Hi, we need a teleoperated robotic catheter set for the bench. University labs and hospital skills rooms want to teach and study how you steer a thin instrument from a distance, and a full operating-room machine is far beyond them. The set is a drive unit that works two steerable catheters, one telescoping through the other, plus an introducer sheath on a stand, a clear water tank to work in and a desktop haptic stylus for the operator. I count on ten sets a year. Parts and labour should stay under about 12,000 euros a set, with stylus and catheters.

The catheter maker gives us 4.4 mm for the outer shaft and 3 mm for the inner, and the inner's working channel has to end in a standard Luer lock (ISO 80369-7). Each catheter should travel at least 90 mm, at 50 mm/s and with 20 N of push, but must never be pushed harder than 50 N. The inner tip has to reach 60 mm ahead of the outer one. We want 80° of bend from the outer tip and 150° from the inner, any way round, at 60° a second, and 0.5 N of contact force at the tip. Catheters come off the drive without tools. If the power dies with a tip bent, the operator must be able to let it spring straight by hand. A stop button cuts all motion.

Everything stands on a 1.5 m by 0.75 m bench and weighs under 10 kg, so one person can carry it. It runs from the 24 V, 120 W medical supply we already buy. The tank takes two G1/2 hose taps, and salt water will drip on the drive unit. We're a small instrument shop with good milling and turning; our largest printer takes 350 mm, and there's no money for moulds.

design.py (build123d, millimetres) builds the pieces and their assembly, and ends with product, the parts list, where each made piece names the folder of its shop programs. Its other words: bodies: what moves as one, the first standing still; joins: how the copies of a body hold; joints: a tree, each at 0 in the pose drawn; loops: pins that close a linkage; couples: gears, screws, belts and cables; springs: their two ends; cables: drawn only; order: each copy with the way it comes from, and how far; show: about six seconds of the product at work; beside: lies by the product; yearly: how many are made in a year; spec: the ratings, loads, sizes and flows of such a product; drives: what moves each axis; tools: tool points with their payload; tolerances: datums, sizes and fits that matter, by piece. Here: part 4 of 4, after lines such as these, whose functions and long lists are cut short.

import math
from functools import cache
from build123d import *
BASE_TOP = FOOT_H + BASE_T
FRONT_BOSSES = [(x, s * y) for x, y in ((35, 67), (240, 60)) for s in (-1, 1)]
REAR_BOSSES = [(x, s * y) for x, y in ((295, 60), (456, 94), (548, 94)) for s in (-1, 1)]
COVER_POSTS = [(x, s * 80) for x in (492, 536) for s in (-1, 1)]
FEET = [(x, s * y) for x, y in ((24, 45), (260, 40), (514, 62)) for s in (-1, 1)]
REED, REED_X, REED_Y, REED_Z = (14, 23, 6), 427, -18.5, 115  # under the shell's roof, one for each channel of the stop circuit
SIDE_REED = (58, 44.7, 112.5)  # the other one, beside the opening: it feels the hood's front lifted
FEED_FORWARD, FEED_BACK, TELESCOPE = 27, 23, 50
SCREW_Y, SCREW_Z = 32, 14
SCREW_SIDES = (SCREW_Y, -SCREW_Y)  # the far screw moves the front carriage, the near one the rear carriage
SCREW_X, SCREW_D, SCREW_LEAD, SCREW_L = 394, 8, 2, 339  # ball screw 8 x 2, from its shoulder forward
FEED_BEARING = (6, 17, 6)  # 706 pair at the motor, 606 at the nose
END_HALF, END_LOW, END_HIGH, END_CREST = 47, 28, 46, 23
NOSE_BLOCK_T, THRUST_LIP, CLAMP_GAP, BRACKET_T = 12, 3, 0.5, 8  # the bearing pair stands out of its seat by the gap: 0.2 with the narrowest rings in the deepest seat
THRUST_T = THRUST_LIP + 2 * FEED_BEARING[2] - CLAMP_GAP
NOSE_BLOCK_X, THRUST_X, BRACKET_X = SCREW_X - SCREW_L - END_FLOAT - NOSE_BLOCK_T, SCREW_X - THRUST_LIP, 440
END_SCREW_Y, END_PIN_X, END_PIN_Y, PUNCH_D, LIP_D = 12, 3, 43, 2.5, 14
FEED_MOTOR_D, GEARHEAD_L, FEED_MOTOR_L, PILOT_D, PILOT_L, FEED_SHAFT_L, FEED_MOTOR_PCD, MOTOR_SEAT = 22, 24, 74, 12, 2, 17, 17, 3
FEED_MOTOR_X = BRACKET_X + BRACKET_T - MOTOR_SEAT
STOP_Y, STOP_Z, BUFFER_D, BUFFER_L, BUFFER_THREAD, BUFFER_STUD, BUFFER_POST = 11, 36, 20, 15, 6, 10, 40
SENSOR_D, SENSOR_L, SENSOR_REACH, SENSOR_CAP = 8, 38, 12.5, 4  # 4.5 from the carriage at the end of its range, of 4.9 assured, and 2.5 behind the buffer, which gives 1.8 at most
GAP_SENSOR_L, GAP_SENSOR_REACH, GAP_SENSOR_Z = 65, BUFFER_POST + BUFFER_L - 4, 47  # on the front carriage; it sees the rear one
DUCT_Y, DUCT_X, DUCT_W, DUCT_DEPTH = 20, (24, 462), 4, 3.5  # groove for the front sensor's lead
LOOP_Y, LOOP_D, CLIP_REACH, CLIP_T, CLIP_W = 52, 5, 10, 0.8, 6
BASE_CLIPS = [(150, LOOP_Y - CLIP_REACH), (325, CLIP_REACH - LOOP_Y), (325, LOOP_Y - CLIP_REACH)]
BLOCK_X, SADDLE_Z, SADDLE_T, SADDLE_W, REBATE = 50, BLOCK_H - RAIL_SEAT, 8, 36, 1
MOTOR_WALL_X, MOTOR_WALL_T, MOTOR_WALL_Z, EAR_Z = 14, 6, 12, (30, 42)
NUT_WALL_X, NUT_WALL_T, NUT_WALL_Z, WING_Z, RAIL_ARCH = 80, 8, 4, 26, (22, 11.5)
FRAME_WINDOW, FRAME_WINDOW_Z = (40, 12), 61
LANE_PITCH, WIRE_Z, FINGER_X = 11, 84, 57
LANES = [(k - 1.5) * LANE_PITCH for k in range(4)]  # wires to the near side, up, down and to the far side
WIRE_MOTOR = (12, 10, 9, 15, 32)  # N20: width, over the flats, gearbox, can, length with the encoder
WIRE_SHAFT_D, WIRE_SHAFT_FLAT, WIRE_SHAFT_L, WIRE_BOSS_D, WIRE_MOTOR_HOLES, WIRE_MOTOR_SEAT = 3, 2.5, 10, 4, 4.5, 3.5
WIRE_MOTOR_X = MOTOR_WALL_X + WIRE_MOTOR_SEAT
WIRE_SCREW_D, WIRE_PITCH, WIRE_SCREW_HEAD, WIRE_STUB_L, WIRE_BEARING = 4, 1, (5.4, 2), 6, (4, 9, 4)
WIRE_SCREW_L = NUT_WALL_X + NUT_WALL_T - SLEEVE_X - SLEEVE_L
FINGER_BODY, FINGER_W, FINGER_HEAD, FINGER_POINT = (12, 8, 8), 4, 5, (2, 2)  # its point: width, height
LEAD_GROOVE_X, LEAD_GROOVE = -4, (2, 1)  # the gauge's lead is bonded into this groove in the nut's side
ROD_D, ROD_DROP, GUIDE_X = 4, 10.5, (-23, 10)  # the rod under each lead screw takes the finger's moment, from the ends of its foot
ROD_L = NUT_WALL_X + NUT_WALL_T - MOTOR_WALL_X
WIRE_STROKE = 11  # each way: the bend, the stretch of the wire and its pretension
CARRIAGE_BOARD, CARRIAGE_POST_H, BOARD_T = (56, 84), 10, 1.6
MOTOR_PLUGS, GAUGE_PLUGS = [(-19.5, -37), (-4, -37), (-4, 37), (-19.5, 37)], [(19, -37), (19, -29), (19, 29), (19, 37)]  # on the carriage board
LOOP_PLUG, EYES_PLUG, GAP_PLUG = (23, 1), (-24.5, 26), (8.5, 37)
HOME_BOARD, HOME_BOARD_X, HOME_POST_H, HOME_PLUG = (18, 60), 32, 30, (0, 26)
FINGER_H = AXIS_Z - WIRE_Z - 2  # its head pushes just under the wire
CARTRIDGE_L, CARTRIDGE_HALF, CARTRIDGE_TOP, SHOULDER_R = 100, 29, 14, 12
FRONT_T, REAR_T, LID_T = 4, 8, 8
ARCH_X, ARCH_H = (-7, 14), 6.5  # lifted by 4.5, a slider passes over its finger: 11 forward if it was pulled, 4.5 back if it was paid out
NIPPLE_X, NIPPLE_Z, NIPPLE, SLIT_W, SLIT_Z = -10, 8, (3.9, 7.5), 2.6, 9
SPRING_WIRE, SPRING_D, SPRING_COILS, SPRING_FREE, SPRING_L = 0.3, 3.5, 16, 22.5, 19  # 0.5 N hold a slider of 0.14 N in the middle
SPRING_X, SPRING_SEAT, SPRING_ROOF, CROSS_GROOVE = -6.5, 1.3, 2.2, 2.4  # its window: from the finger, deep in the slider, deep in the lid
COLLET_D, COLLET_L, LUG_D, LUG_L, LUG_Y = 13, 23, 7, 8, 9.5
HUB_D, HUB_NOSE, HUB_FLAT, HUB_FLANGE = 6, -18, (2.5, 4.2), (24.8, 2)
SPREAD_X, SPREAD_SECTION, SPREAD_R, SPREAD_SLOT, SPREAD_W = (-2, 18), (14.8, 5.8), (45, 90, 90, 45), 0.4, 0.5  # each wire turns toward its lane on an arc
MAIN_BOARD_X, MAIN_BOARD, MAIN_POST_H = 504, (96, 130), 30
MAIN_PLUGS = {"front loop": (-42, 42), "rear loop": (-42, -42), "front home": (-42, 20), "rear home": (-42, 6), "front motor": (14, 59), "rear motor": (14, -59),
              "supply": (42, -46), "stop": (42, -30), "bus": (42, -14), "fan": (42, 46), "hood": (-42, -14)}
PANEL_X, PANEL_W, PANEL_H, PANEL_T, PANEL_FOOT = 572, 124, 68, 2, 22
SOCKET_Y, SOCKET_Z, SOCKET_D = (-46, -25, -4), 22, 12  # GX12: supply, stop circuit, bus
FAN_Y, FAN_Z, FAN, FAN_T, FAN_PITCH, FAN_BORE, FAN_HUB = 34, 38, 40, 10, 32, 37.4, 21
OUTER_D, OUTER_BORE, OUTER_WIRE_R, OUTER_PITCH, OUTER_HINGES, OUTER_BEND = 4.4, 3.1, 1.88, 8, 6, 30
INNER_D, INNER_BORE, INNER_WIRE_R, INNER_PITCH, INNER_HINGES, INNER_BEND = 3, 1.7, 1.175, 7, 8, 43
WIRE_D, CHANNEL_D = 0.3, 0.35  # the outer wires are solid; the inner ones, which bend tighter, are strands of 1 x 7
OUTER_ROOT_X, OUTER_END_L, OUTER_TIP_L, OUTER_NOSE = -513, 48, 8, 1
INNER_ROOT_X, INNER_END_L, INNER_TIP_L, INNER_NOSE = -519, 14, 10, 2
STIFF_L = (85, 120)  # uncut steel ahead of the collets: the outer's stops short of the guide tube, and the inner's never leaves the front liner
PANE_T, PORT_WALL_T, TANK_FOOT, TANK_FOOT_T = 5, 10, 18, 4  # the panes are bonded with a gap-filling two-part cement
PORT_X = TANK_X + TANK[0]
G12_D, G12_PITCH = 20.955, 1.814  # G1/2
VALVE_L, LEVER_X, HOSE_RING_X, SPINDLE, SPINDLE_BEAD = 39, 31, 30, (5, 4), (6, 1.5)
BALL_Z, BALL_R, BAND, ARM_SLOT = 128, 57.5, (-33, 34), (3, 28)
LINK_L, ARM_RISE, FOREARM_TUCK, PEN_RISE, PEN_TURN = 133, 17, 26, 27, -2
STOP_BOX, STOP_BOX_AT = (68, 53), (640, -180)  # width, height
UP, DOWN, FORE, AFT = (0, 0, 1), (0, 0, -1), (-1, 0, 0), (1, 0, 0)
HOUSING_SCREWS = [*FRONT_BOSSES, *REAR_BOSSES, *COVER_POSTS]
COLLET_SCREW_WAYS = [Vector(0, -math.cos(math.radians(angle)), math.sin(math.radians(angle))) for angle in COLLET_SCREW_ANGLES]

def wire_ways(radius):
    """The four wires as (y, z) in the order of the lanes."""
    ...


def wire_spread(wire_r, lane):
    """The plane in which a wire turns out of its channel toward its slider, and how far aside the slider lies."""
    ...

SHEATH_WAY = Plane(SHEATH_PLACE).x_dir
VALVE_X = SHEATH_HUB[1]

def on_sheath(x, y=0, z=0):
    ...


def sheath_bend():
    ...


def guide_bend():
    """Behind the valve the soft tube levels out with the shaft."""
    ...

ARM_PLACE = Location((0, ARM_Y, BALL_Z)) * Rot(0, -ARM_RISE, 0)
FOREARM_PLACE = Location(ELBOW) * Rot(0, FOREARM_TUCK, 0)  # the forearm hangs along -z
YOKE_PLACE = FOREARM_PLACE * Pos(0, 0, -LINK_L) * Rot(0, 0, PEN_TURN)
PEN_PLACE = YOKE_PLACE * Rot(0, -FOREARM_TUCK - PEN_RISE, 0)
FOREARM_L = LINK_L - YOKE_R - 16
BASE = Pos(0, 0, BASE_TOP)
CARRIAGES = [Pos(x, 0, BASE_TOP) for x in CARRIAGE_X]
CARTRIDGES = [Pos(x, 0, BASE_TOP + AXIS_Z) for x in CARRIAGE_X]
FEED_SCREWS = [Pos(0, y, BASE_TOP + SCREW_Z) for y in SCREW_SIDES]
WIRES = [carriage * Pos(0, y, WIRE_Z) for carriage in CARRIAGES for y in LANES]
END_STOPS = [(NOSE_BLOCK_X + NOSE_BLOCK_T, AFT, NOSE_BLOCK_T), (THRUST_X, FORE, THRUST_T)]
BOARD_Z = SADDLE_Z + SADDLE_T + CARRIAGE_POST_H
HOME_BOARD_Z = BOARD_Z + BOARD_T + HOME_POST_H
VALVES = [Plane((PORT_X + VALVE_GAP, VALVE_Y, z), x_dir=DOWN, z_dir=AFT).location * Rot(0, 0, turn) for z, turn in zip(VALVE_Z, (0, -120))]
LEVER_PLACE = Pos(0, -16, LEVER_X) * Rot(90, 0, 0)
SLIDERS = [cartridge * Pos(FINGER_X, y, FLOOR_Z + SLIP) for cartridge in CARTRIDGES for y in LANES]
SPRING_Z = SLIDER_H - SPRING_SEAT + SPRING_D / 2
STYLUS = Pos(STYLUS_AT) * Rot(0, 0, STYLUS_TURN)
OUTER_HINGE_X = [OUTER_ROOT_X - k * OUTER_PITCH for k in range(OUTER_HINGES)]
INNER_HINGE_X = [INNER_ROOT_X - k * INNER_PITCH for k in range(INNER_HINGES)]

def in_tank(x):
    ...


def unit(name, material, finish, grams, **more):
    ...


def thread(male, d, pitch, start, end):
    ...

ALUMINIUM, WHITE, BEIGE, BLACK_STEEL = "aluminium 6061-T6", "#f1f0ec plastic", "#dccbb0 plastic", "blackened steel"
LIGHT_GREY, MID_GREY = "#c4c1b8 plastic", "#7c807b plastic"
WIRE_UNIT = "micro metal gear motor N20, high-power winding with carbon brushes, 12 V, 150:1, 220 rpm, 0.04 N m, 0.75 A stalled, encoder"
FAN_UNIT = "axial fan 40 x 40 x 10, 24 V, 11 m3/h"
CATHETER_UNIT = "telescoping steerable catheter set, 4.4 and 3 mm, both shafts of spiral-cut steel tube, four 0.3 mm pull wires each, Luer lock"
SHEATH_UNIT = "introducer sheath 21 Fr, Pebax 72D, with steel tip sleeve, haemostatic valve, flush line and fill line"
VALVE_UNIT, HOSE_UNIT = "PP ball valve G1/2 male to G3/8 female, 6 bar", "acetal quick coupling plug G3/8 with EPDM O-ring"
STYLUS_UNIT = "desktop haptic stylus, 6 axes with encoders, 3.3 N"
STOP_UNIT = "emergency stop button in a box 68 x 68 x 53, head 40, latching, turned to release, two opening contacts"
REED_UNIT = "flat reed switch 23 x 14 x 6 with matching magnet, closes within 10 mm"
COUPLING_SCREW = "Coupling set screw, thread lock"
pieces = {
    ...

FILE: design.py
    "Fan rotor": unit(FAN_UNIT, "PBT", "dark grey plastic", 7),
    "Wire motor": unit(WIRE_UNIT, "steel", "zinc steel", 10.5, threads=[thread(False, 1.6, 0.35, (s * WIRE_MOTOR_HOLES, 0, 0), (s * WIRE_MOTOR_HOLES, 0, -1.5)) for s in (-1, 1)]),
    "Wire motor shaft": unit(WIRE_UNIT, "steel", "steel", 1.5),
    "Wire lead screw": unit("miniature lead screw 4 x 1, ends machined", "stainless steel", "stainless steel", 5, threads=[thread(True, WIRE_SCREW_D, WIRE_PITCH, (0, 0, 0), (WIRE_SCREW_L - NUT_WALL_T, 0, 0))]),
    "Guide rod": unit(f"hardened and ground linear shaft {ROD_D} h6 x {ROD_L}", "bearing steel", "ground steel", 7.3),
    "Strain gauge": unit("foil strain gauge, full bridge 1 kOhm, 3 x 4", "polyimide", "#c77d1e plastic", 0.01),
    **{name: unit(CATHETER_UNIT, "stainless steel", WHITE, grams) for name, grams in (("Outer catheter hub", 19), ("Inner catheter hub", 22))},
    **{name: unit(CATHETER_UNIT, "polyether block amide", finish, grams, flexible=True) for name, finish, grams in (
        ("Outer shaft end", WHITE, 1), ("Outer pitch link", WHITE, 0.2), ("Outer yaw link", WHITE, 0.2), ("Outer pull ring", WHITE, 0.3),
        ("Inner shaft end", WHITE, 0.2), ("Inner pitch link", "#c9ccd0 plastic", 0.1), ("Inner yaw link", "#c9ccd0 plastic", 0.1), ("Inner tip", "#5b9bd9 plastic", 0.2))},
    "Catheter seal": unit(CATHETER_UNIT, "silicone", "#c9a35c rubber", 0.1),
    "Wire nipple": unit("barrel nipple 3.9 x 7.5, crimped on its pull wire by the catheter maker", "brass", "nickel", 0.7),
    "Luer plug": unit("male Luer slip plug, ISO 80369-7", "PP", WHITE, 0.2),
    "Gland ferrule": unit("slit nylon compression ferrule for 7 mm tube", "PA6", WHITE, 0.3, flexible=True),
    "Valve": unit(VALVE_UNIT, "PP", WHITE, 22, threads=[thread(True, G12_D, G12_PITCH, (0, 0, 0), (0, 0, -PORT_WALL_T)), thread(False, 16.66, 1.337, (0, 0, VALVE_L), (0, 0, VALVE_L - 9))]),
    "Valve lever": unit(VALVE_UNIT, "PP", "#3f55c0 plastic", 2),
    "Valve gasket": unit("EPDM flat gasket 21 x 27 x 2, for G1/2", "rubber EPDM", "#e8e8e4 rubber", 0.6),
    "Hose gasket": unit("EPDM flat gasket 17 x 21 x 1.5, for G3/8", "rubber EPDM", "#e8e8e4 rubber", 0.2),
    "Hose plug": unit(HOSE_UNIT, "acetal", WHITE, 11, threads=[thread(True, 16.66, 1.337, (0, 0, 0), (0, 0, -8))]),
    "Hose plug O-ring": unit(HOSE_UNIT, "rubber EPDM", "black rubber", 0.2),
    **{name: unit(SHEATH_UNIT, "polyether block amide", finish, grams) for name, finish, grams in (
        ("Sheath", "#c6d0e8 plastic", 14), ("Sheath hub", "#a9bde6 plastic", 4), ("Sheath valve", WHITE, 5), ("Flush line", "#d5d8de plastic", 1), ("Flush stopcock", "#cfd8f0 plastic", 2), ("Fill line", WHITE, 0.5), ("Fill stopcock", WHITE, 2))},
    "Sheath sleeve": unit(SHEATH_UNIT, "stainless steel", "stainless steel", 1.1),
    "Guide tube": unit("polyurethane tube 6.5 x 4.9", "TPU", "#1f8fe8 plastic", 1.5),
    **{name: unit(STYLUS_UNIT, "ABS", finish, grams) for name, finish, grams in (
        ("Stylus skirt", LIGHT_GREY, 850), ("Stylus dome", MID_GREY, 400), ("Stylus turret", "#8d908b plastic", 320), ("Stylus cheeks", LIGHT_GREY, 118), ("Stylus collar", MID_GREY, 2), ("Stylus arm", LIGHT_GREY, 45), ("Stylus forearm", LIGHT_GREY, 25),
        ("Stylus yoke", LIGHT_GREY, 12), ("Stylus hub", LIGHT_GREY, 8), ("Stylus grip", "#5f605e plastic", 12), ("Stylus tail", "#dcdacd plastic", 8))},
    "Stop box": unit(STOP_UNIT, "ABS", "#f2c500 plastic", 140),
    "Stop button": unit(STOP_UNIT, "ABS", "#c8201c plastic", 30),
    **{name: unit(REED_UNIT, "ABS", "black plastic", 4) for name in ("Hood switch", "Hood magnet")},
}


def some(piece, count, group=0):
    """The copies of a piece in one of its groups of that many."""
    return [f"{piece}-{group * count + k + 1}" for k in range(count)]


def kit(group, counts):
    return [name for piece, count in counts.items() for name in some(piece, count, group)]


def point(place, x=0, y=0, z=0):
    return [round(v, 3) for v in (place * Pos(x, y, z)).position]


def heading(place, way):
    return [round(v, 5) for v in (place * Pos(way)).position - place.position]


def step(copies, way=UP, travel=30, **more):
    return {"put": copies if isinstance(copies, list) else [copies], "from": list(way), "travel": travel, **more}


ENDS, STAGES, PULLS = ("front", "rear"), ("outer", "inner"), ("near", "up", "down", "far")
VALVE_NAMES = ("upper valve", "lower valve")
WIRE_NAMES = [f"{stage} {pull}" for stage in STAGES for pull in PULLS]
CARRIAGE_KIT = {"Rail block": 1, "Saddle": 1, "Saddle screw": 4, "Saddle dowel": 4, "Motor wall": 1, "Nut wall": 1, "Motor wall screw": 2, "Nut wall screw": 2, "Ball nut": 1, "Ball nut screw": 4,
                "Carriage clip": 1, "Carriage clip screw": 1, "Carriage standoff": 4, "Carriage board": 1, "Carriage board screw": 2, "Home standoff": 2, "Home board": 1, "Home board screw": 2,
                "Wire motor": 4, "Wire motor screw": 8, "Wire bearing outer ring": 4, "Guide rod": 4, "Finger buffer": 2, "Deck": 1, "Deck screw": 4, "Deck dowel": 2,
                "Cartridge bed": 1, "Cartridge side": 2, "Side screw": 8, "Cartridge lid": 1, "Centring spring": 4, "Cartridge front": 1, "Front screw": 5, "Nose collet": 1, "Collet screw": 2,
                "Hub set screw": 2, "Cap pin": 4, "Cap set screw": 4, "Cartridge front screw": 1}
CAPS = ["Cartridge cap-1", "Port cap-1"]
FRONT_ONLY = ["Outer catheter hub-1", "Catheter seal-1", "Buffer post-1", "Buffer-3", "Gap sensor-1", *some("Gap sensor nut", 2)]
FEED_KIT = {"Ball screw": 1, "Thrust bearing inner ring": 2, "Nose bearing inner ring": 1, "Circlip": 1, "Bearing spacer": 1, "Lock nut": 1, "Feed coupling": 1, "Feed motor shaft": 1}
SCREW_KIT = {"Wire motor shaft": 1, "Wire coupling": 1, COUPLING_SCREW: 2, "Wire lead screw": 1, "Wire bearing inner ring": 1}
FINGER_KIT, SLIDER_KIT = {"Finger nut": 1, "Strain gauge": 1}, {"Slider": 1, "Wire nipple": 1}


def chain(stage, count, tip):
    """The hinges of a bending section as (joint, copy), from the root to the tip."""
    names = [f"{stage} {('pitch', 'yaw')[k % 2]}" + (f" {k // 2 + 1}" if k > 1 else "") for k in range(count)]
    return list(zip(names, [*[f"{stage.title()} {('pitch', 'yaw')[k % 2]} link-{k // 2 + 1}" for k in range(count - 1)], tip]))


CHAINS = [chain("outer", OUTER_HINGES, "Outer pull ring-1"), chain("inner", INNER_HINGES, "Inner tip-1")]
STYLUS_JOINTS = [  # name, its copies, place, axis, range, what must move first
    ("stylus turret", ["Stylus turret-1", "Stylus cheeks-1", "Stylus collar-1"], Pos(0, 0, BALL_Z - 40), UP, [-56, 56], {"stylus shoulder": 30}),
    ("stylus shoulder", ["Stylus arm-1"], ARM_PLACE, (0, -1, 0), [0, 85], {}),
    ("stylus elbow", ["Stylus forearm-1"], FOREARM_PLACE, (0, -1, 0), [0, 95], {"stylus shoulder": 30}),
    ("stylus yoke", ["Stylus yoke-1"], YOKE_PLACE * Pos(0, 0, LINK_L - FOREARM_L), UP, [-145, 145], {"stylus shoulder": 40, "stylus elbow": 40}),
    ("stylus tilt", ["Stylus hub-1"], PEN_PLACE, (0, 1, 0), [0, 140], {"stylus shoulder": 40, "stylus elbow": 40}),
    ("stylus roll", ["Stylus grip-1", "Stylus tail-1"], PEN_PLACE * Pos(10, 0, 0), AFT, [-150, 150], {})]

bodies = {
    "frame": [],
    **{f"{end} carriage": kit(k, CARRIAGE_KIT) + [CAPS[k]] + FRONT_ONLY * (k == 0) for k, end in enumerate(ENDS)},
    **{f"{end} screw": kit(k, FEED_KIT) for k, end in enumerate(ENDS)},
    **{f"{wire} screw": kit(k, SCREW_KIT) for k, wire in enumerate(WIRE_NAMES)},
    **{f"{wire} finger": kit(k, FINGER_KIT) for k, wire in enumerate(WIRE_NAMES)},
    **{f"{wire} slider": kit(k, SLIDER_KIT) for k, wire in enumerate(WIRE_NAMES)},
    "inner hub": ["Inner catheter hub-1", "Luer plug-1"], "outer shaft": ["Outer shaft end-1"], "inner shaft": ["Inner shaft end-1"],
    **{f"{joint} link": [copy] for links in CHAINS for joint, copy in links},
    **{name: copies for name, copies, *_ in STYLUS_JOINTS},
    **{name: [f"Valve lever-{k + 1}"] for k, name in enumerate(VALVE_NAMES)},
}

# The two feeds share one rail: the controller keeps the carriages within the telescope's range of each other, and a buffer stands between them.
# Both home outward at 5 mm/s, with the wires slack: the rear one to the switch in the thrust block, then the front one until its gap switch sees the rear one. The nose switch is a limit only.
FEED_RANGES = [[-FEED_BACK - TELESCOPE, FEED_FORWARD], [-FEED_BACK, FEED_FORWARD + TELESCOPE]]
ROOM_TO_FEED = [{"rear feed": -FEED_BACK}, {"front feed": FEED_FORWARD}]
# With the telescope out the tips meet the tank's floor before they are fully bent downward.


def joint(name, kind, on, moves, at, axis, **more):
    return {"name": name, "type": kind, "on": on, "moves": moves, "at": at, "axis": list(axis), **more}


joints = [
    *[joint(f"{end} feed", "slide", "frame", f"{end} carriage", point(c, BLOCK_X, 0, SADDLE_Z), FORE, range=span, after=room) for end, c, span, room in zip(ENDS, CARRIAGES, FEED_RANGES, ROOM_TO_FEED)],
    *[joint(f"{end} screw", "hinge", "frame", f"{end} screw", point(axis, SCREW_X + FEED_BEARING[2]), AFT) for end, axis in zip(ENDS, FEED_SCREWS)],
    joint("telescope", "slide", "front carriage", "inner hub", point(CARTRIDGES[0], CARTRIDGE_L - REAR_T / 2), FORE, range=[-FEED_FORWARD - FEED_BACK, TELESCOPE]),
    *[joint(f"{wire} wire", "slide", f"{ENDS[k // 4]} carriage", f"{wire} finger", point(WIRES[k], FINGER_X), AFT, range=[-WIRE_STROKE, WIRE_STROKE]) for k, wire in enumerate(WIRE_NAMES)],
    *[joint(f"{wire} slider", "slide", f"{ENDS[k // 4]} carriage", f"{wire} slider", point(SLIDERS[k], 0, 0, ARCH_H / 2), AFT, range=[-WIRE_STROKE, WIRE_STROKE]) for k, wire in enumerate(WIRE_NAMES)],
    *[joint(f"{wire} screw", "hinge", f"{ENDS[k // 4]} carriage", f"{wire} screw", point(WIRES[k], NUT_WALL_X + NUT_WALL_T - 2), AFT) for k, wire in enumerate(WIRE_NAMES)],
    joint("outer shaft", "slide", "frame", "outer shaft", point(in_tank(PORT_X + 10)), FORE, range=FEED_RANGES[0]),
    *[joint(name, "hinge", f"{CHAINS[0][k - 1][0]} link" if k else "outer shaft", f"{name} link", point(in_tank(OUTER_HINGE_X[k])), (0, 1 - k % 2, k % 2), range=[-OUTER_BEND, OUTER_BEND], flexes=copy)
      for k, (name, copy) in enumerate(CHAINS[0])],
    joint("inner shaft", "slide", f"{CHAINS[0][-1][0]} link", "inner shaft", point(in_tank(OUTER_HINGE_X[-1] - OUTER_TIP_L / 2)), FORE, range=[-FEED_FORWARD - FEED_BACK, TELESCOPE]),
    *[joint(name, "hinge", f"{CHAINS[1][k - 1][0]} link" if k else "inner shaft", f"{name} link", point(in_tank(INNER_HINGE_X[k])), (0, 1 - k % 2, k % 2), range=[-INNER_BEND, INNER_BEND], flexes=copy)
      for k, (name, copy) in enumerate(CHAINS[1])],
    *[joint(name, "hinge", STYLUS_JOINTS[k - 1][0] if k else "frame", name, point(STYLUS * place), heading(STYLUS * place, axis), range=span, after=first, holds_by="hand")
      for k, (name, _, place, axis, span, first) in enumerate(STYLUS_JOINTS)],
    *[joint(name, "hinge", "frame", name, point(v * LEVER_PLACE), heading(v * LEVER_PLACE, UP), range=[0, 90], holds_by=[f"Valve lever-{k + 1}", f"Valve-{k + 1}"]) for k, (name, v) in enumerate(zip(VALVE_NAMES, VALVES))],
]

# A wire runs past every hinge of its plane at its radius, which adds up to its arm; the opposite wire is paid out by as much as it is pulled.
WIRE_ARMS = (OUTER_WIRE_R * OUTER_HINGES / 2, INNER_WIRE_R * INNER_HINGES / 2)
WIRE_BENDS = [("yaw", 1), ("pitch", 1), ("pitch", -1), ("yaw", -1)]


def wire_arc(k, share=1):
    """A point of the arc that a wire follows in its hub, up to where it leaves for its nipple, and the way toward the tip there."""
    (plane, aside), radius = wire_spread((OUTER_WIRE_R, INNER_WIRE_R)[k // 4], k % 4), SPREAD_R[k % 4]
    run = FINGER_X + NIPPLE_X - SPREAD_X[0]
    angle = share * (math.atan2(run, radius - aside) - math.acos(radius / math.hypot(run, radius - aside)))
    return plane.from_local_coords((radius * math.sin(angle), radius * (1 - math.cos(angle)))), -(plane.x_dir * math.cos(angle) + plane.y_dir * math.sin(angle))


couples = [
    *[{"follows": f"{end} screw", "drive": f"{end} feed", "ratio": 360 / SCREW_LEAD, "between": [f"Ball screw-{k + 1}", f"Ball nut-{k + 1}"], "unit": True} for k, end in enumerate(ENDS)],
    {"follows": "outer shaft", "drive": "front feed", "ratio": 1, "cable": True},
    {"follows": "inner shaft", "drive": "telescope", "ratio": 1, "cable": True},
    # A wire puts one and the same moment on the whole elastic tube, which so bends in an arc: its lengths follow the first one. How it gives under a load at the tip is worked out above the drives
    *[{"follows": links[k][0], "drive": links[k % 2][0], "ratio": 1, "cable": True} for links in CHAINS for k in range(2, len(links))],
    *[{"follows": f"{wire} slider", "drive": f"{STAGES[k // 4]} {WIRE_BENDS[k % 4][0]}", "ratio": round(WIRE_BENDS[k % 4][1] * math.radians(WIRE_ARMS[k // 4]) / -wire_arc(k)[1].X, 4), "cable": True} for k, wire in enumerate(WIRE_NAMES)],
    *[{"follows": f"{wire} wire", "drive": f"{wire} slider", "ratio": 1, "between": [f"Finger nut-{k + 1}", f"Slider-{k + 1}"]} for k, wire in enumerate(WIRE_NAMES)],
    *[{"follows": f"{wire} screw", "drive": f"{wire} wire", "ratio": -360 / WIRE_PITCH, "between": [f"Wire lead screw-{k + 1}", f"Finger nut-{k + 1}"]} for k, wire in enumerate(WIRE_NAMES)],
]

# Feed: the motor gives 140 N an ampere at the nut, and 1500 rpm give 50 mm/s. The drive's own drag takes 10 N at a creep and 25 N at full speed.
# Over that drag, which it measures while homing, the controller allows 20 N in use and 29 N briefly; whatever it does, the driver chops at 0.35 A, which leaves 40 N at a standstill.
# That, and 0.13 J of motion, is all that the gaps between the cartridges can put on a finger; the hood keeps fingers out.
# Wire: screw, rod and slider are greased with PTFE grease (friction 0.15). 0.04 N m on a lead of 1 give 85 N at the nut and 65 N in the wire, or 50 N at 1.4 times that friction.
# The gauges cut off at the peak; whatever they read, the drivers chop at 68 N (outer) and 62 N (inner), and the wires break at 148 N and 110 N.
# At the peak a wire bears 1490 MPa in its hub, the bending on R45 included, of 2100 at break. 220 rpm give 3.7 mm/s: 60 degrees a second at the tip, the wire's stretch included.
# The tip presses 0.5 N along its axis and stays straight: with the telescope out it buckles at 0.9 N. Sideways it is a spring, as a catheter must be: with the wires held, 0.1 N moves it 4 (9 with the telescope out).
# Against 0.5 N sideways the wires steer it back on to its spot, bowed by 5 at most: with 17 N in an inner wire, or with the telescope out 11 N in an inner and 29 N in an outer one.
FEED_FORCE, FEED_PEAK, WIRE_FORCE, WIRE_PEAK, TIP_SPEED = 20, 29, 40, (60, 55), 60
CATHETER_FORCE = 50  # what collet and cartridge are built for
drives = [
    *[{"joint": f"{end} feed", "by": [f"Feed motor-{k + 1}", f"Feed motor shaft-{k + 1}"], "rated": FEED_FORCE, "peak": FEED_PEAK, "speed": 50, "brake": False} for k, end in enumerate(ENDS)],
    *[{"joint": f"{stage} {plane}", "by": [f"Wire motor-{4 * k + lane + 1}", f"Wire motor shaft-{4 * k + lane + 1}"], "rated": round(WIRE_FORCE * arm / 1000, 3), "peak": round(WIRE_PEAK[k] * arm / 1000, 3),
       "speed": 2 * TIP_SPEED / len(CHAINS[k]), "brake": False}
      for k, (stage, arm) in enumerate(zip(STAGES, WIRE_ARMS)) for lane, (plane, _) in enumerate(WIRE_BENDS[:2])],
]

joins = [
    *[[name, "Base plate-1", "glue"] for name in some("Foot", len(FEET))],
    ["Shell front-1", "Shell rear-1", "glue"],
    # The inserts are set with heat
    *[[name, owner, "press"] for name, owner in zip(some("Insert", len(HOUSING_SCREWS)), ["Shell front-1"] * len(FRONT_BOSSES) + ["Shell rear-1"] * len(REAR_BOSSES) + ["Rear cover-1"] * len(COVER_POSTS))],
    *[[name, "Base plate-1", "press"] for name in some("Block dowel", 6)],
    *[[f"Saddle dowel-{k + 1}", f"Saddle-{k // 4 + 1}", "press"] for k in range(8)],
    *[[f"Finger buffer-{k + 1}", f"{('Motor', 'Nut')[k % 2]} wall-{k // 2 + 1}", "glue"] for k in range(4)],
    *[[f"Nose bearing outer ring-{k}", "Nose block-1", "press"] for k in (1, 2)],
    *[[f"Feed coupling-{k}", f"{shaft}-{k}", "clamp"] for k in (1, 2) for shaft in ("Ball screw", "Feed motor shaft")],
    *[[f"Circlip-{k}", f"Ball screw-{k}", "snap"] for k in (1, 2)],
    *[[f"Wire bearing outer ring-{k + 1}", f"Nut wall-{k // 4 + 1}", "press"] for k in range(8)],
    *[[f"Wire bearing inner ring-{k + 1}", f"Wire lead screw-{k + 1}", "press"] for k in range(8)],
    *[[f"Strain gauge-{k + 1}", f"Finger nut-{k + 1}", "glue"] for k in range(8)],
    *[[f"Deck dowel-{k + 1}", f"Deck-{k // 2 + 1}", "press"] for k in range(4)],
    *[[f"Guide rod-{k + 1}", f"Motor wall-{k // 4 + 1}", "press"] for k in range(8)],
    *[[f"Cap pin-{k + 1}", f"Cartridge {'lid' if k % 4 < 2 else 'bed'}-{k // 4 + 1}", "press"] for k in range(8)],
    *[[name, "Tank floor-1", "glue"] for name in [*some("Tank foot", 4), *some("Tank side", 2), "Tank end-1", "Tank port wall-1"]],
    *[[name, wall, "glue"] for name in some("Tank side", 2) for wall in ("Tank end-1", "Tank port wall-1")],
    ["Gland boss-1", "Tank port wall-1", "glue"], ["Gland boss-2", "Tank end-1", "glue"],
    ["Gland ferrule-1", "Sheath-1", "clamp"], ["Gland ferrule-2", "Gland plug-1", "clamp"],
    ["Guide tube-1", "Sheath valve-1", "press"], ["Luer plug-1", "Inner catheter hub-1", "press"],
    *[[name, "Hood top-1", "glue"] for name in [*some("Hood side", 2), "Hood front-1", "Hood rear-1"]],
    *[[name, end, "glue"] for name in some("Hood side", 2) for end in ("Hood front-1", "Hood rear-1")],
    # The pegs sit lightly in the shell, so that the hood lifts off by hand
    *[[f"Hood peg-{k}", f"Hood side-{k}", "glue"] for k in (1, 2)], *[[name, "Shell rear-1", "press"] for name in some("Hood peg", 2)],
    ["Hood magnet-1", "Hood rear-1", "glue"], ["Hood magnet-2", "Hood side-2", "glue"], ["Hood switch-1", "Shell rear-1", "glue"], ["Hood switch-2", "Shell front-1", "glue"],
]

springs = [{"copy": f"Centring spring-{k + 1}", "from": [f"{ENDS[k // 4]} carriage", point(s, SPRING_X + SPRING_L, 0, SPRING_Z)], "to": [f"{WIRE_NAMES[k]} slider", point(s, SPRING_X, 0, SPRING_Z)], "window": True}
           for k, s in enumerate(SLIDERS)]


def carriage_steps(k):
    one, two, four = [lambda piece, count=count: some(piece, count, k) for count in (1, 2, 4)]
    end, buffers = ENDS[k], two("Finger buffer")
    gap_sensor = [step("Gap sensor-1", FORE, 65), step("Gap sensor nut-1", FORE), step("Gap sensor nut-2", AFT, 60)]
    return [
        *[{"group": f"gauged finger {n}", "steps": [{"put": [f"Finger nut-{n}"]}, step(f"Strain gauge-{n}", FORE, 10)]} for n in range(4 * k + 1, 4 * k + 5)],
        {"group": f"{end} motor wall", "steps": [{"put": one("Motor wall")}, step(four("Wire motor") + four("Wire motor shaft"), FORE, 20), step(some("Wire motor screw", 8, k), AFT, 10),
                                                  step(four("Wire coupling"), AFT, 10), step(some(COUPLING_SCREW, 8, k)[0::2], UP, 10), step(buffers[0], AFT, 20)]},
        {"group": f"{end} nut wall", "steps": [{"put": one("Nut wall")}, step(four("Wire bearing outer ring") + four("Wire bearing inner ring"), AFT, 10), step(buffers[1], FORE, 10), *gap_sensor * (k == 0)]},
        {"group": f"{end} saddle", "steps": [{"put": one("Saddle")}, step(four("Saddle dowel")[:2], FORE, 10), step(four("Saddle dowel")[2:], AFT, 10)]},
        {"group": f"{end} carriage", "steps": [
            {"put": one("Rail block")}, step(f"@{end} saddle"), step(four("Saddle screw")), step(four("Carriage standoff")), step(one("Carriage board")), step(two("Carriage board screw")),
            step(two("Home standoff")), step(one("Home board")), step(two("Home board screw")),
            step(f"@{end} motor wall", FORE, 40), step(two("Motor wall screw"), FORE), step(f"@{end} nut wall", AFT), step(two("Nut wall screw"), AFT),
            *[{"put": [f"@gauged finger {n}"], "path": [[3, 0, 0], [0, 0, 40]]} for n in range(4 * k + 1, 4 * k + 5)], step(four("Guide rod"), AFT, 80), step(four("Wire lead screw"), AFT, 70), step(some(COUPLING_SCREW, 8, k)[1::2], UP, 10),
            step(one("Carriage clip")), step(one("Carriage clip screw")), step(one("Deck")), step(four("Deck screw")), step(two("Deck dowel")),
            *[step("Buffer post-1", AFT), step("Buffer-3", AFT)] * (k == 0)]}]


def cartridge_steps(k):
    one, four = lambda piece: some(piece, 1, k), lambda piece: some(piece, 4, k)
    end, grubs = ENDS[k], some("Cap set screw", 4, k)
    hub = [f"{STAGES[k].title()} catheter hub-1", *["Catheter seal-1"] * (k == 0)]
    return [
        {"group": f"{end} nose", "steps": [{"put": one("Cartridge front")}, step(one("Nose collet"), FORE), step(hub, AFT, 150), step(some("Collet screw", 2, k), AFT),
                                            *[step(name, way, 10) for name, way in zip(some("Hub set screw", 2, k), COLLET_SCREW_WAYS)]]},
        {"group": f"{end} lid", "steps": [{"put": one("Cartridge lid")}, step(four("Cap pin")[:2], AFT, 15), step(four("Centring spring"), DOWN, 10)]},
        {"group": f"{end} cartridge", "steps": [
            {"put": one("Cartridge bed")}, step(four("Cap pin")[2:], AFT, 15), step(f"@{end} nose"), step(some("Front screw", 5, k)[3:], FORE),
            step(some("Cartridge side", 2, k)), step(some("Side screw", 8, k)), step(four("Slider")), step(four("Wire nipple"), UP, 15), step(f"@{end} lid"), step(some("Front screw", 5, k)[:3], FORE),
            step(CAPS[k], AFT), step(grubs[:2], UP, 10), step(grubs[2], (0, -1, 0), 15), step(grubs[3], (0, 1, 0), 15), *[step("Luer plug-1", AFT, 15)] * k]}]


def gland_steps(k, way):
    return [step(f"Gland boss-{k}", way), step(f"Gland O-ring-{k}", way), step(f"Gland ferrule-{k}", way), step(f"Gland nut-{k}", way)]


STYLUS_COPIES = ["Stylus skirt-1", "Stylus dome-1", *[name for _, copies, *_ in STYLUS_JOINTS for name in copies]]
SHEATH_COPIES = [f"{name}-1" for name in ("Sheath", "Sheath sleeve", "Sheath hub", "Sheath valve", "Flush line", "Flush stopcock", "Fill line", "Fill stopcock")]
INSERTS = some("Insert", len(HOUSING_SCREWS))
order = [
    {"put": ["Base plate-1"]}, step("Rail-1"), step(some("Rail screw", 8)), step(some("Base clip", len(BASE_CLIPS))), step(some("Base clip screw", len(BASE_CLIPS))),
    *carriage_steps(0), *carriage_steps(1),
    # Each ball nut stays on its screw.
    step("@front carriage", FORE, 130), step(["Ball screw-1", "Ball nut-1"], AFT, 380), step("@rear carriage", AFT, 130), step(["Ball screw-2", "Ball nut-2"], AFT, 380),
    {"group": "nose end", "steps": [{"put": ["Nose block-1"]}, step(some("Nose bearing outer ring", 2) + some("Nose bearing inner ring", 2), AFT, 10), step("Buffer-1", AFT), step("Home sensor-1", FORE, 40), step("Sensor nut-1", FORE), step("Sensor nut-2", AFT)]},
    step("@nose end", FORE), step(some("Block dowel", 2), DOWN), step(some("Block screw", 2), DOWN), step(some("Circlip", 2), FORE, 10),
    {"group": "thrust end", "steps": [{"put": ["Thrust block-1"]}, *[step([f"Thrust bearing {ring} ring-{n}" for ring in ("outer", "inner") for n in pair], AFT, 20) for pair in ((1, 3), (2, 4))],
                                      step("Bearing cap-1", AFT), step(some("Bearing cap screw", 4), AFT), step("Buffer-2", FORE), step("Home sensor-2", AFT, 40), step("Sensor nut-3", AFT), step("Sensor nut-4", FORE)]},
    step("@thrust end", AFT, 45), step(some("Block dowel", 2, 1), DOWN), step(some("Block screw", 2, 1), DOWN), step(some("Bearing spacer", 2), AFT), step(some("Lock nut", 2), AFT),
    *[{"put": some("Ball nut screw", 4, k), "path": [[14, 0, 0], [0, 0, 14], [0, 1.5 * y, 0]]} for k, y in enumerate(SCREW_SIDES)], step(some("Feed coupling", 2), AFT, 15),
    {"group": "feed motors", "steps": [{"put": ["Motor bracket-1"]}, step(some("Feed motor", 2) + some("Feed motor shaft", 2), AFT), step(some("Feed motor screw", 6), FORE)]},
    step("@feed motors", AFT, 20), step(some("Block dowel", 2, 2), DOWN), step(some("Block screw", 2, 2), DOWN),
    {"group": "rear panel", "steps": [{"put": ["Connector panel-1"]}, step(["Supply socket-1", "Stop socket-1", "Bus socket-1"], FORE), step(some("Socket nut", 3), AFT)]},
    step("@rear panel"), step(some("Panel screw", 2)), step(["Fan frame-1", "Fan rotor-1"], FORE, 15), step(some("Fan screw", 4), AFT), step(some("Fan nut", 4), FORE, 10),
    step(some("Main standoff", 4)), step("Main board-1"), step(some("Main board screw", 4)),
    {"group": "shell", "steps": [{"put": ["Shell front-1"]}, step("Shell rear-1", AFT, 60), step(INSERTS[:-len(COVER_POSTS)], DOWN), step(some("Hood switch", 2), DOWN, 10)]},
    {"group": "cover", "steps": [{"put": ["Rear cover-1"]}, step(INSERTS[-len(COVER_POSTS):], DOWN)]},
    step("@shell", UP, 130), step("@cover", UP, 130), step(some("Housing screw", len(HOUSING_SCREWS)), DOWN), step(some("Foot", len(FEET)), DOWN),
    step(["Supply plug-1", "Stop plug-1", "Bus plug-1"], AFT),
    *cartridge_steps(0), *cartridge_steps(1),
    {"group": "instrument", "steps": [{"put": ["@front cartridge"]}, step("@rear cartridge", AFT, 90)]},
    {"group": "tank", "steps": [{"put": ["Tank floor-1"]}, step(some("Tank foot", 4), DOWN), step(["Tank end-1", "Tank port wall-1"]), step(some("Tank side", 2), UP, 180), *gland_steps(1, AFT), *gland_steps(2, FORE),
                                step("Gland plug-1", FORE, 50), step(some("Valve gasket", 2), AFT), step(some("Valve", 2) + some("Valve lever", 2), AFT),
                                step(some("Hose gasket", 2), AFT), step(some("Hose plug", 2) + some("Hose plug O-ring", 2), AFT)]},
    {"group": "stand", "steps": [{"put": ["Stand foot-1"]}, step("Stand post-1"), step(some("Post screw", 2), DOWN)]},
    step("@stand", UP, 50), step(SHEATH_COPIES, UP, 130), step("@tank", FORE, 70), step("Guide tube-1", SHEATH_WAY, 15),
    # To let a bent tip go without power or tools, the hood is lifted off, the two thumb screws are undone and both cartridges lifted by 5, one in each hand, on their dowels:
    # the fingers then stand under the sliders' arches, every slider runs back to the middle, and the tips spring straight.
    step("@instrument", UP, 50), step(some("Cartridge front screw", 2)),
    {"group": "hood", "steps": [{"put": ["Hood top-1"]}, step(some("Hood side", 2), DOWN), step(["Hood front-1", "Hood rear-1"], DOWN),
                                step("Hood magnet-1", FORE, 10), step("Hood magnet-2", (0, 1, 0), 10), step(some("Hood peg", 2), DOWN, 15)]},
    step("@hood", UP, 60),
    step(["Outer shaft end-1", *[copy for _, copy in CHAINS[0]]], FORE, 50), step(["Inner shaft end-1", *[copy for _, copy in CHAINS[1]]], FORE, 60),
    step(STYLUS_COPIES, UP, 50), step(["Stop box-1", "Stop button-1"], UP, 50),
]


def sheath_way(y=0, z=0):
    """Points of a line that runs through guide tube and sheath, beside their centre by y and z."""
    guide, bend = guide_bend(), sheath_bend()
    places = [*[(guide @ t, guide % t) for t in (1, 0.5, 0)], (on_sheath(VALVE_X), SHEATH_WAY), *[(bend @ t, bend % t) for t in (1, 0.66, 0.33, 0)]]
    return [["frame", [round(v, 3) for v in at + (0, y, z)], [round(-v, 4) for v in way]] for at, way in places]


def pull_wire(k):
    stage, way = k // 4, lambda share: [round(v, 4) for v in wire_arc(k, share)[1]]
    y, z = wire_ways((OUTER_WIRE_R, INNER_WIRE_R)[stage])[k % 4]
    cartridge, hub, hinges = CARTRIDGES[stage], ("front carriage", "inner hub")[stage], (OUTER_HINGE_X, INNER_HINGE_X)[stage]
    fan = [[f"{WIRE_NAMES[k]} slider", point(cartridge, FINGER_X + NIPPLE_X, LANES[k % 4]), way(1)], *[[hub, point(cartridge, *wire_arc(k, share)[0]), way(share)] for share in (1, 0)]]
    start = [(hub, point(cartridge, -COLLET_L - STIFF_L[stage], y, z)), *[("front carriage", point(CARTRIDGES[0], -COLLET_L - STIFF_L[0], y, z))] * stage]
    end = [(f"{STAGES[stage]} shaft", point(in_tank(hinges[0] + x), 0, y, z)) for x in ((OUTER_END_L, INNER_END_L)[stage], 1)]
    end += [(f"{name} link", point(in_tank(x - along), 0, y, z)) for (name, _), x in zip(CHAINS[stage], hinges) for along in (1, hinges[0] - hinges[1] - 1)]
    return {"d": WIRE_D, "finish": "stainless steel", "through": [*fan, *[[*p, FORE] for p in start], *sheath_way(y, z), *[[*p, FORE] for p in end]]}


def lead(d, finish, *points):
    """points: (body, place, (x, y, z), direction)."""
    return {"d": d, "finish": finish, "through": [[body, point(place, *at), list(way)] for body, place, at, way in points]}


def on_base(*points):
    return [("frame", BASE, at, way) for at, way in points]


def main_plug(name):
    x, y = MAIN_PLUGS[name]
    return (MAIN_BOARD_X + x, y, MAIN_POST_H + BOARD_T + PLUG_H), DOWN


def carriage_plug(k, place):
    return f"{ENDS[k]} carriage", CARRIAGES[k], (BLOCK_X + place[0], place[1], BOARD_Z + BOARD_T + PLUG_H), DOWN


def flex_loop(k):
    body, c, (clip_x, _), s = f"{ENDS[k]} carriage", CARRIAGES[k], BASE_CLIPS[k], 1 - 2 * k
    y, low, high = s * LOOP_Y, LOOP_D / 2 + CLIP_T, EAR_Z[1] + LOOP_D / 2 + CLIP_T
    end, r = carriage_plug(k, LOOP_PLUG), (high - low) / 2
    arch = Vector(end[2]) + (0, s * r, r)  # the tail crosses to its plug behind the gauge leads
    plug, bend = main_plug(f"{ENDS[k]} loop")[0], MOTOR_WALL_X - CLIP_W - FEED_RANGES[k][1] / 2  # the bend rolls at half the carriage's speed
    return lead(LOOP_D, "dark grey rubber", *on_base((plug, UP), ((plug[0] - 19, s * 46, plug[2] + 18), FORE), ((plug[0] - 38, y, plug[2] - 6), (-0.2, 0, -1)), ((THRUST_X, y, low), FORE), ((clip_x - CLIP_W, y, low), FORE)),
                (body, c, (bend, y, low), FORE), (body, c, (bend - r, y, low + r), UP), (body, c, (bend, y, high), AFT), (body, c, (MOTOR_WALL_X + 2 * CLIP_W, y, high), AFT), (body, c, arch, (0, -s, 0)), end)


def motor_lead(k):
    body, c, y, tail = f"{ENDS[k // 4]} carriage", CARRIAGES[k // 4], LANES[k % 4], WIRE_MOTOR_X - WIRE_MOTOR[4] + 5.5
    s, outside = math.copysign(1, y), k % 4 in (0, 3)
    past_posts = (body, c, (MOTOR_WALL_X + MOTOR_WALL_T + 5, s * 21, FRAME_WINDOW_Z - 3), (1, s, -0.6)) if outside else (body, c, (HOME_BOARD_X + 2, y, FRAME_WINDOW_Z - 1), AFT)
    return lead(2, "grey plastic", (body, c, (tail, y, WIRE_Z - WIRE_MOTOR[0] / 2), DOWN), *[(body, c, (x, y, FRAME_WINDOW_Z), AFT) for x in (MOTOR_WALL_X - 4, MOTOR_WALL_X + 4)], past_posts,
                carriage_plug(k // 4, MOTOR_PLUGS[k % 4]))


def gauge_lead(k):
    """Bonded in the groove of its finger nut, so that the gauge's tabs stay still; from there a slack loop hangs to the board."""
    body, w, x, y = f"{WIRE_NAMES[k]} finger", WIRES[k], FINGER_X + LEAD_GROOVE_X, (LEAD_GROOVE[1] - FINGER_BODY[1]) / 2
    plug = carriage_plug(k // 4, GAUGE_PLUGS[k % 4])
    (px, py, pz), s = plug[2], math.copysign(1, plug[2][1])
    return lead(0.8, "red plastic", (body, w, (FINGER_X - FINGER_W / 2 - 0.6, 0, 7), (-0.3, -1, 0)), *[(body, w, (x, y, z), DOWN) for z in (FINGER_BODY[2] / 2, -ROD_DROP - FINGER_BODY[2] / 2 - 1)],
                (*plug[:2], (x - 3, (LANES[k % 4] + y + py) / 2, pz + 7), (0.3, s, 0)), (*plug[:2], (px - 6, py, pz + 8), AFT), plug)


def home_lead(k):
    body, c, (x, y), top = f"{ENDS[k]} carriage", CARRIAGES[k], HOME_PLUG, HOME_BOARD_Z + BOARD_T + PLUG_H
    x += HOME_BOARD_X
    return lead(2, "grey plastic", (body, c, (x, y, top), UP), (body, c, (x, y + 7, top + 7), (0, 1, 0)), (body, c, (x - 2, y + 14, top - 2), DOWN), carriage_plug(k, EYES_PLUG))


def gap_lead():
    body, c, tail = "front carriage", CARRIAGES[0], NUT_WALL_X + NUT_WALL_T + GAP_SENSOR_REACH - GAP_SENSOR_L
    return lead(3, "black rubber", (body, c, (tail, STOP_Y, GAP_SENSOR_Z), FORE), (body, c, (BLOCK_X + 8, STOP_Y + 12, GAP_SENSOR_Z + 7), (0, 1, 0.2)), carriage_plug(0, GAP_PLUG))


def feed_motor_lead(k):
    s, tail, plug = 1 - 2 * k, FEED_MOTOR_X + FEED_MOTOR_L, main_plug(f"{ENDS[k]} motor")
    return lead(3.5, "black rubber", *on_base(((tail, s * SCREW_Y, SCREW_Z), AFT), ((tail + 16, s * (SCREW_Y + 18), SCREW_Z), (0, s, 0)), ((tail + 3, s * 80, MAIN_POST_H), (-0.3, 0, 1)), ((tail, s * 70, plug[0][2] + 13), (0, -s, 0)), plug))

def hood_leads():
    """The front switch's lead runs along the far side of the shell, clear of the decks."""
    (x, y, z), way = main_plug("hood")
    side_x, side_y, side_z = SIDE_REED
    return [lead(2, "grey plastic", *on_base(((REED_X + REED[0] / 2, REED_Y, REED_Z - BASE_TOP - 4.5), AFT), ((x, y - 1.2, z), way))),
            lead(2, "grey plastic", *on_base(((side_x, side_y + REED[0] / 2, side_z - BASE_TOP - 4.5), (0, 1, 0)), ((80, 55, 90), AFT), ((410, 55, 90), AFT), ((x - 14, 12, 70), (0.3, -1, -0.5)), ((x, y + 1.2, z), way)))]


def stop_lead():
    """It passes under the supply's lead to the stop button's box."""
    start, (x, y) = PANEL_X - PANEL_T + 21, STOP_BOX_AT
    return lead(5, "black rubber", *on_base(((start, SOCKET_Y[1], SOCKET_Z), AFT), ((start + 18, SOCKET_Y[1], SOCKET_Z), AFT), ((x + 10, -58, -7.5), (0, -1, 0)), ((x, y + STOP_BOX[0] / 2, 5), (0, -1, 0))))


def fan_lead(finish, side):
    (x, y, z), way = main_plug("fan")
    return lead(1.2, finish, *on_base(((PANEL_X - PANEL_T - FAN_T / 2, FAN_Y + side, FAN_Z + FAN / 2), UP), ((PANEL_X - 17, FAN_Y + 8 + side, FAN_Z + FAN / 2 + 7), FORE), ((x, y + side, z), way)))


def socket_lead(k, name):
    x, plug = PANEL_X - PANEL_T - 10, main_plug(name)
    return lead(2, ("red plastic", "yellow plastic", "white plastic")[k], *on_base(((x, SOCKET_Y[k], SOCKET_Z), (-0.6, 0, 1)), ((x - 2, SOCKET_Y[k], plug[0][2]), UP), ((x - 8, (SOCKET_Y[k] + plug[0][1]) / 2, plug[0][2] + 8), FORE), plug))


def outside_lead(k, finish, far):
    start = PANEL_X - PANEL_T + 21
    return lead(5, finish, *on_base(((start, SOCKET_Y[k], SOCKET_Z), AFT), ((start + 18, SOCKET_Y[k], SOCKET_Z), AFT), (far, (1, -0.45, -0.05))))


PLUG_H, SENSOR_TAIL = 6, SENSOR_L - SENSOR_REACH
# Supply: an external medical 24 V, 120 W supply, at the supply socket; F1 2.5 A and a series diode on the main board. With all ten motors at their current limits it gives 2.1 A.
#   24 V logic, 0.3 A: behind F2 1 A, before the stop relays. Feeds the 5 V and 3.3 V converters, the stop button and relay coils, the three switches, the fan and the flex loops.
#   24 V motor, 1.8 A: behind K1 and K2 in series and a soft start. Each relay is held by its own channel of the stop button, its own reed switch under the hood, its own transistor and the watchdog; each is tried alone before arming.
#   12 V, 2 A: converter on the motor rail; the wire drivers chop at 0.24 A (outer) and 0.23 A (inner), so eight motors take 1.9 A at most, and one flex loop 1 A.
#   5 V, 0.5 A: Hall sensors and encoders of the feeds. 3.3 V, 0.5 A, on each board: controller, CAN, wire encoders, finger sensors and gauges. Both stay alive in a stop.
# Feed motors with Hall sensors and encoder: a DRV8313 each, by the feed motor leads; its comparator chops at 0.35 A.
# Wire motors with encoder: a DRV8870 each on the carriage boards, by the motor leads. Gauges: an INA333 each with its zero at half the rail, by the gauge leads.
# Finger sensors: four on each home board, by the home lead. Gap switch: front carriage board, by its own lead.
# Home switches and fan: main board, by their own leads. Stop button and computer (CAN): outside, at the stop and bus sockets.
# The stylus has its own supply and goes to the computer. The level feeds and the self-locking wire screws have no brakes.
cables = [
    {"d": OUTER_D, "finish": WHITE, "through": [["front carriage", point(CARTRIDGES[0], -COLLET_L - STIFF_L[0]), FORE], *sheath_way(), ["outer shaft", point(in_tank(OUTER_ROOT_X + OUTER_END_L)), FORE]]},
    {"d": INNER_D, "finish": WHITE, "through": [["inner hub", point(CARTRIDGES[1], -COLLET_L - STIFF_L[1]), FORE], ["front carriage", point(CARTRIDGES[0], -COLLET_L - STIFF_L[0]), FORE]]},  # it runs on inside the outer shaft
    *[pull_wire(k) for k in range(8)],
    *[flex_loop(k) for k in range(2)], *[motor_lead(k) for k in range(8)], *[gauge_lead(k) for k in range(8)], *[feed_motor_lead(k) for k in range(2)],
    *[home_lead(k) for k in range(2)], gap_lead(),
    lead(3, "black rubber", *on_base(((END_STOPS[0][0] - SENSOR_TAIL, STOP_Y, STOP_Z), FORE), ((12, 15, 18), DOWN), ((DUCT_X[0] + 14, DUCT_Y, 1.6 - DUCT_DEPTH), AFT), ((BRACKET_X + BRACKET_T, DUCT_Y, 1.6 - DUCT_DEPTH), AFT),
                                     ((DUCT_X[1] + 10, 14, 14), UP), ((BRACKET_X + 11, 16, MAIN_POST_H - 1), (-0.4, 0, 1)), ((BRACKET_X + 12, 18, MAIN_POST_H + 19), AFT), main_plug("front home"))),
    lead(3, "black rubber", *on_base(((THRUST_X + SENSOR_TAIL, STOP_Y, STOP_Z), AFT), ((BRACKET_X + 10, 7, MAIN_POST_H + 20), AFT), main_plug("rear home"))),
    fan_lead("red plastic", -1), fan_lead("black plastic", 1), *hood_leads(),
    *[socket_lead(k, name) for k, name in enumerate(("supply", "stop", "bus"))],
    outside_lead(0, "red rubber", (770, -90, -7.5)), stop_lead(), outside_lead(2, "white rubber", (790, -50, -7.5)),
]

product = {
    "name": "Teleoperated robotic catheter system",
    "yearly": 10,
    "pieces": pieces, "bodies": bodies, "joins": joins, "joints": joints, "couples": couples, "drives": drives, "springs": springs, "cables": cables, "order": order,
    "loops": [{"between": ["inner hub", "rear carriage"], "at": point(CARTRIDGES[1], -COLLET_L / 4), "axis": list(AFT)}],
    "tools": [{"on": "Inner tip-1", "at": point(in_tank(INNER_HINGE_X[-1] - INNER_TIP_L)), "payload_kg": 0.05}],
    "tolerances": {
        "Thrust block": {"general": "ISO 2768-mK", "datums": [[THRUST_T / 2, 0, 0], [THRUST_T, 0, END_LOW]], "features": [
            feature for y in SCREW_SIDES for feature in ({"at": [THRUST_T - 3, y, SCREW_Z], "size": "H7", "position": 0.05}, {"at": [THRUST_LIP, y, SCREW_Z + (LIP_D + FEED_BEARING[1]) / 4], "place": 0.05})]},
        "Nose block": {"general": "ISO 2768-mK", "datums": [[NOSE_BLOCK_T / 2, 0, 0], [NOSE_BLOCK_T, 0, END_LOW]], "features": [{"at": [NOSE_BLOCK_T - 3, y, SCREW_Z], "size": "JS7", "position": 0.05} for y in SCREW_SIDES]}},
    "beside": ["Tank floor-1", "Stylus skirt-1", "Stop box-1"],  # tank, stand, stylus and stop button each stand free on the table
    "show": [
        {"move": {"front feed": -35, "rear feed": -20, "stylus shoulder": 30}, "seconds": 0.8},
        {"move": {"front feed": 25, "rear feed": 25, "stylus elbow": 15}, "seconds": 1.2},
        {"move": {"front feed": 25, "rear feed": 25 + TELESCOPE, "stylus elbow": 35}, "seconds": 1},
        {"move": {"front feed": 25, "rear feed": 25 + TELESCOPE, "outer pitch": 16, "outer yaw": -16, "stylus shoulder": 45, "stylus turret": -20}, "seconds": 1},
        {"move": {"front feed": 25, "rear feed": 25 + TELESCOPE, "inner pitch": -25, "inner yaw": -25, "stylus yoke": -30, "stylus tilt": 25}, "seconds": 1},
        {"move": {"front feed": 25, "rear feed": 25 + TELESCOPE, "outer pitch": -5, "inner pitch": 30, "inner yaw": 5, "stylus shoulder": 32, "stylus yoke": 20}, "seconds": 1.2},
    ],
    # The mass is an estimate: drive unit with hood 5.7 kg, tank 1.3 kg, stylus 1.8 kg, stand and sheath 0.1 kg, stop button 0.2 kg.
    "spec": {"grams": 9100, "volts": 24, "watts": 120, "loads": [
        {"on": "Finger nut-1", "newtons": WIRE_PEAK[0], "way": list(FORE), "at": point(WIRES[0], FINGER_X + FINGER_HEAD / 2, 0, FINGER_H)},
        {"on": "Nose collet-1", "newtons": CATHETER_FORCE, "way": list(AFT), "at": point(CARTRIDGES[0], -COLLET_L, 0, (COLLET_D + HUB_D) / 4)}]},
}
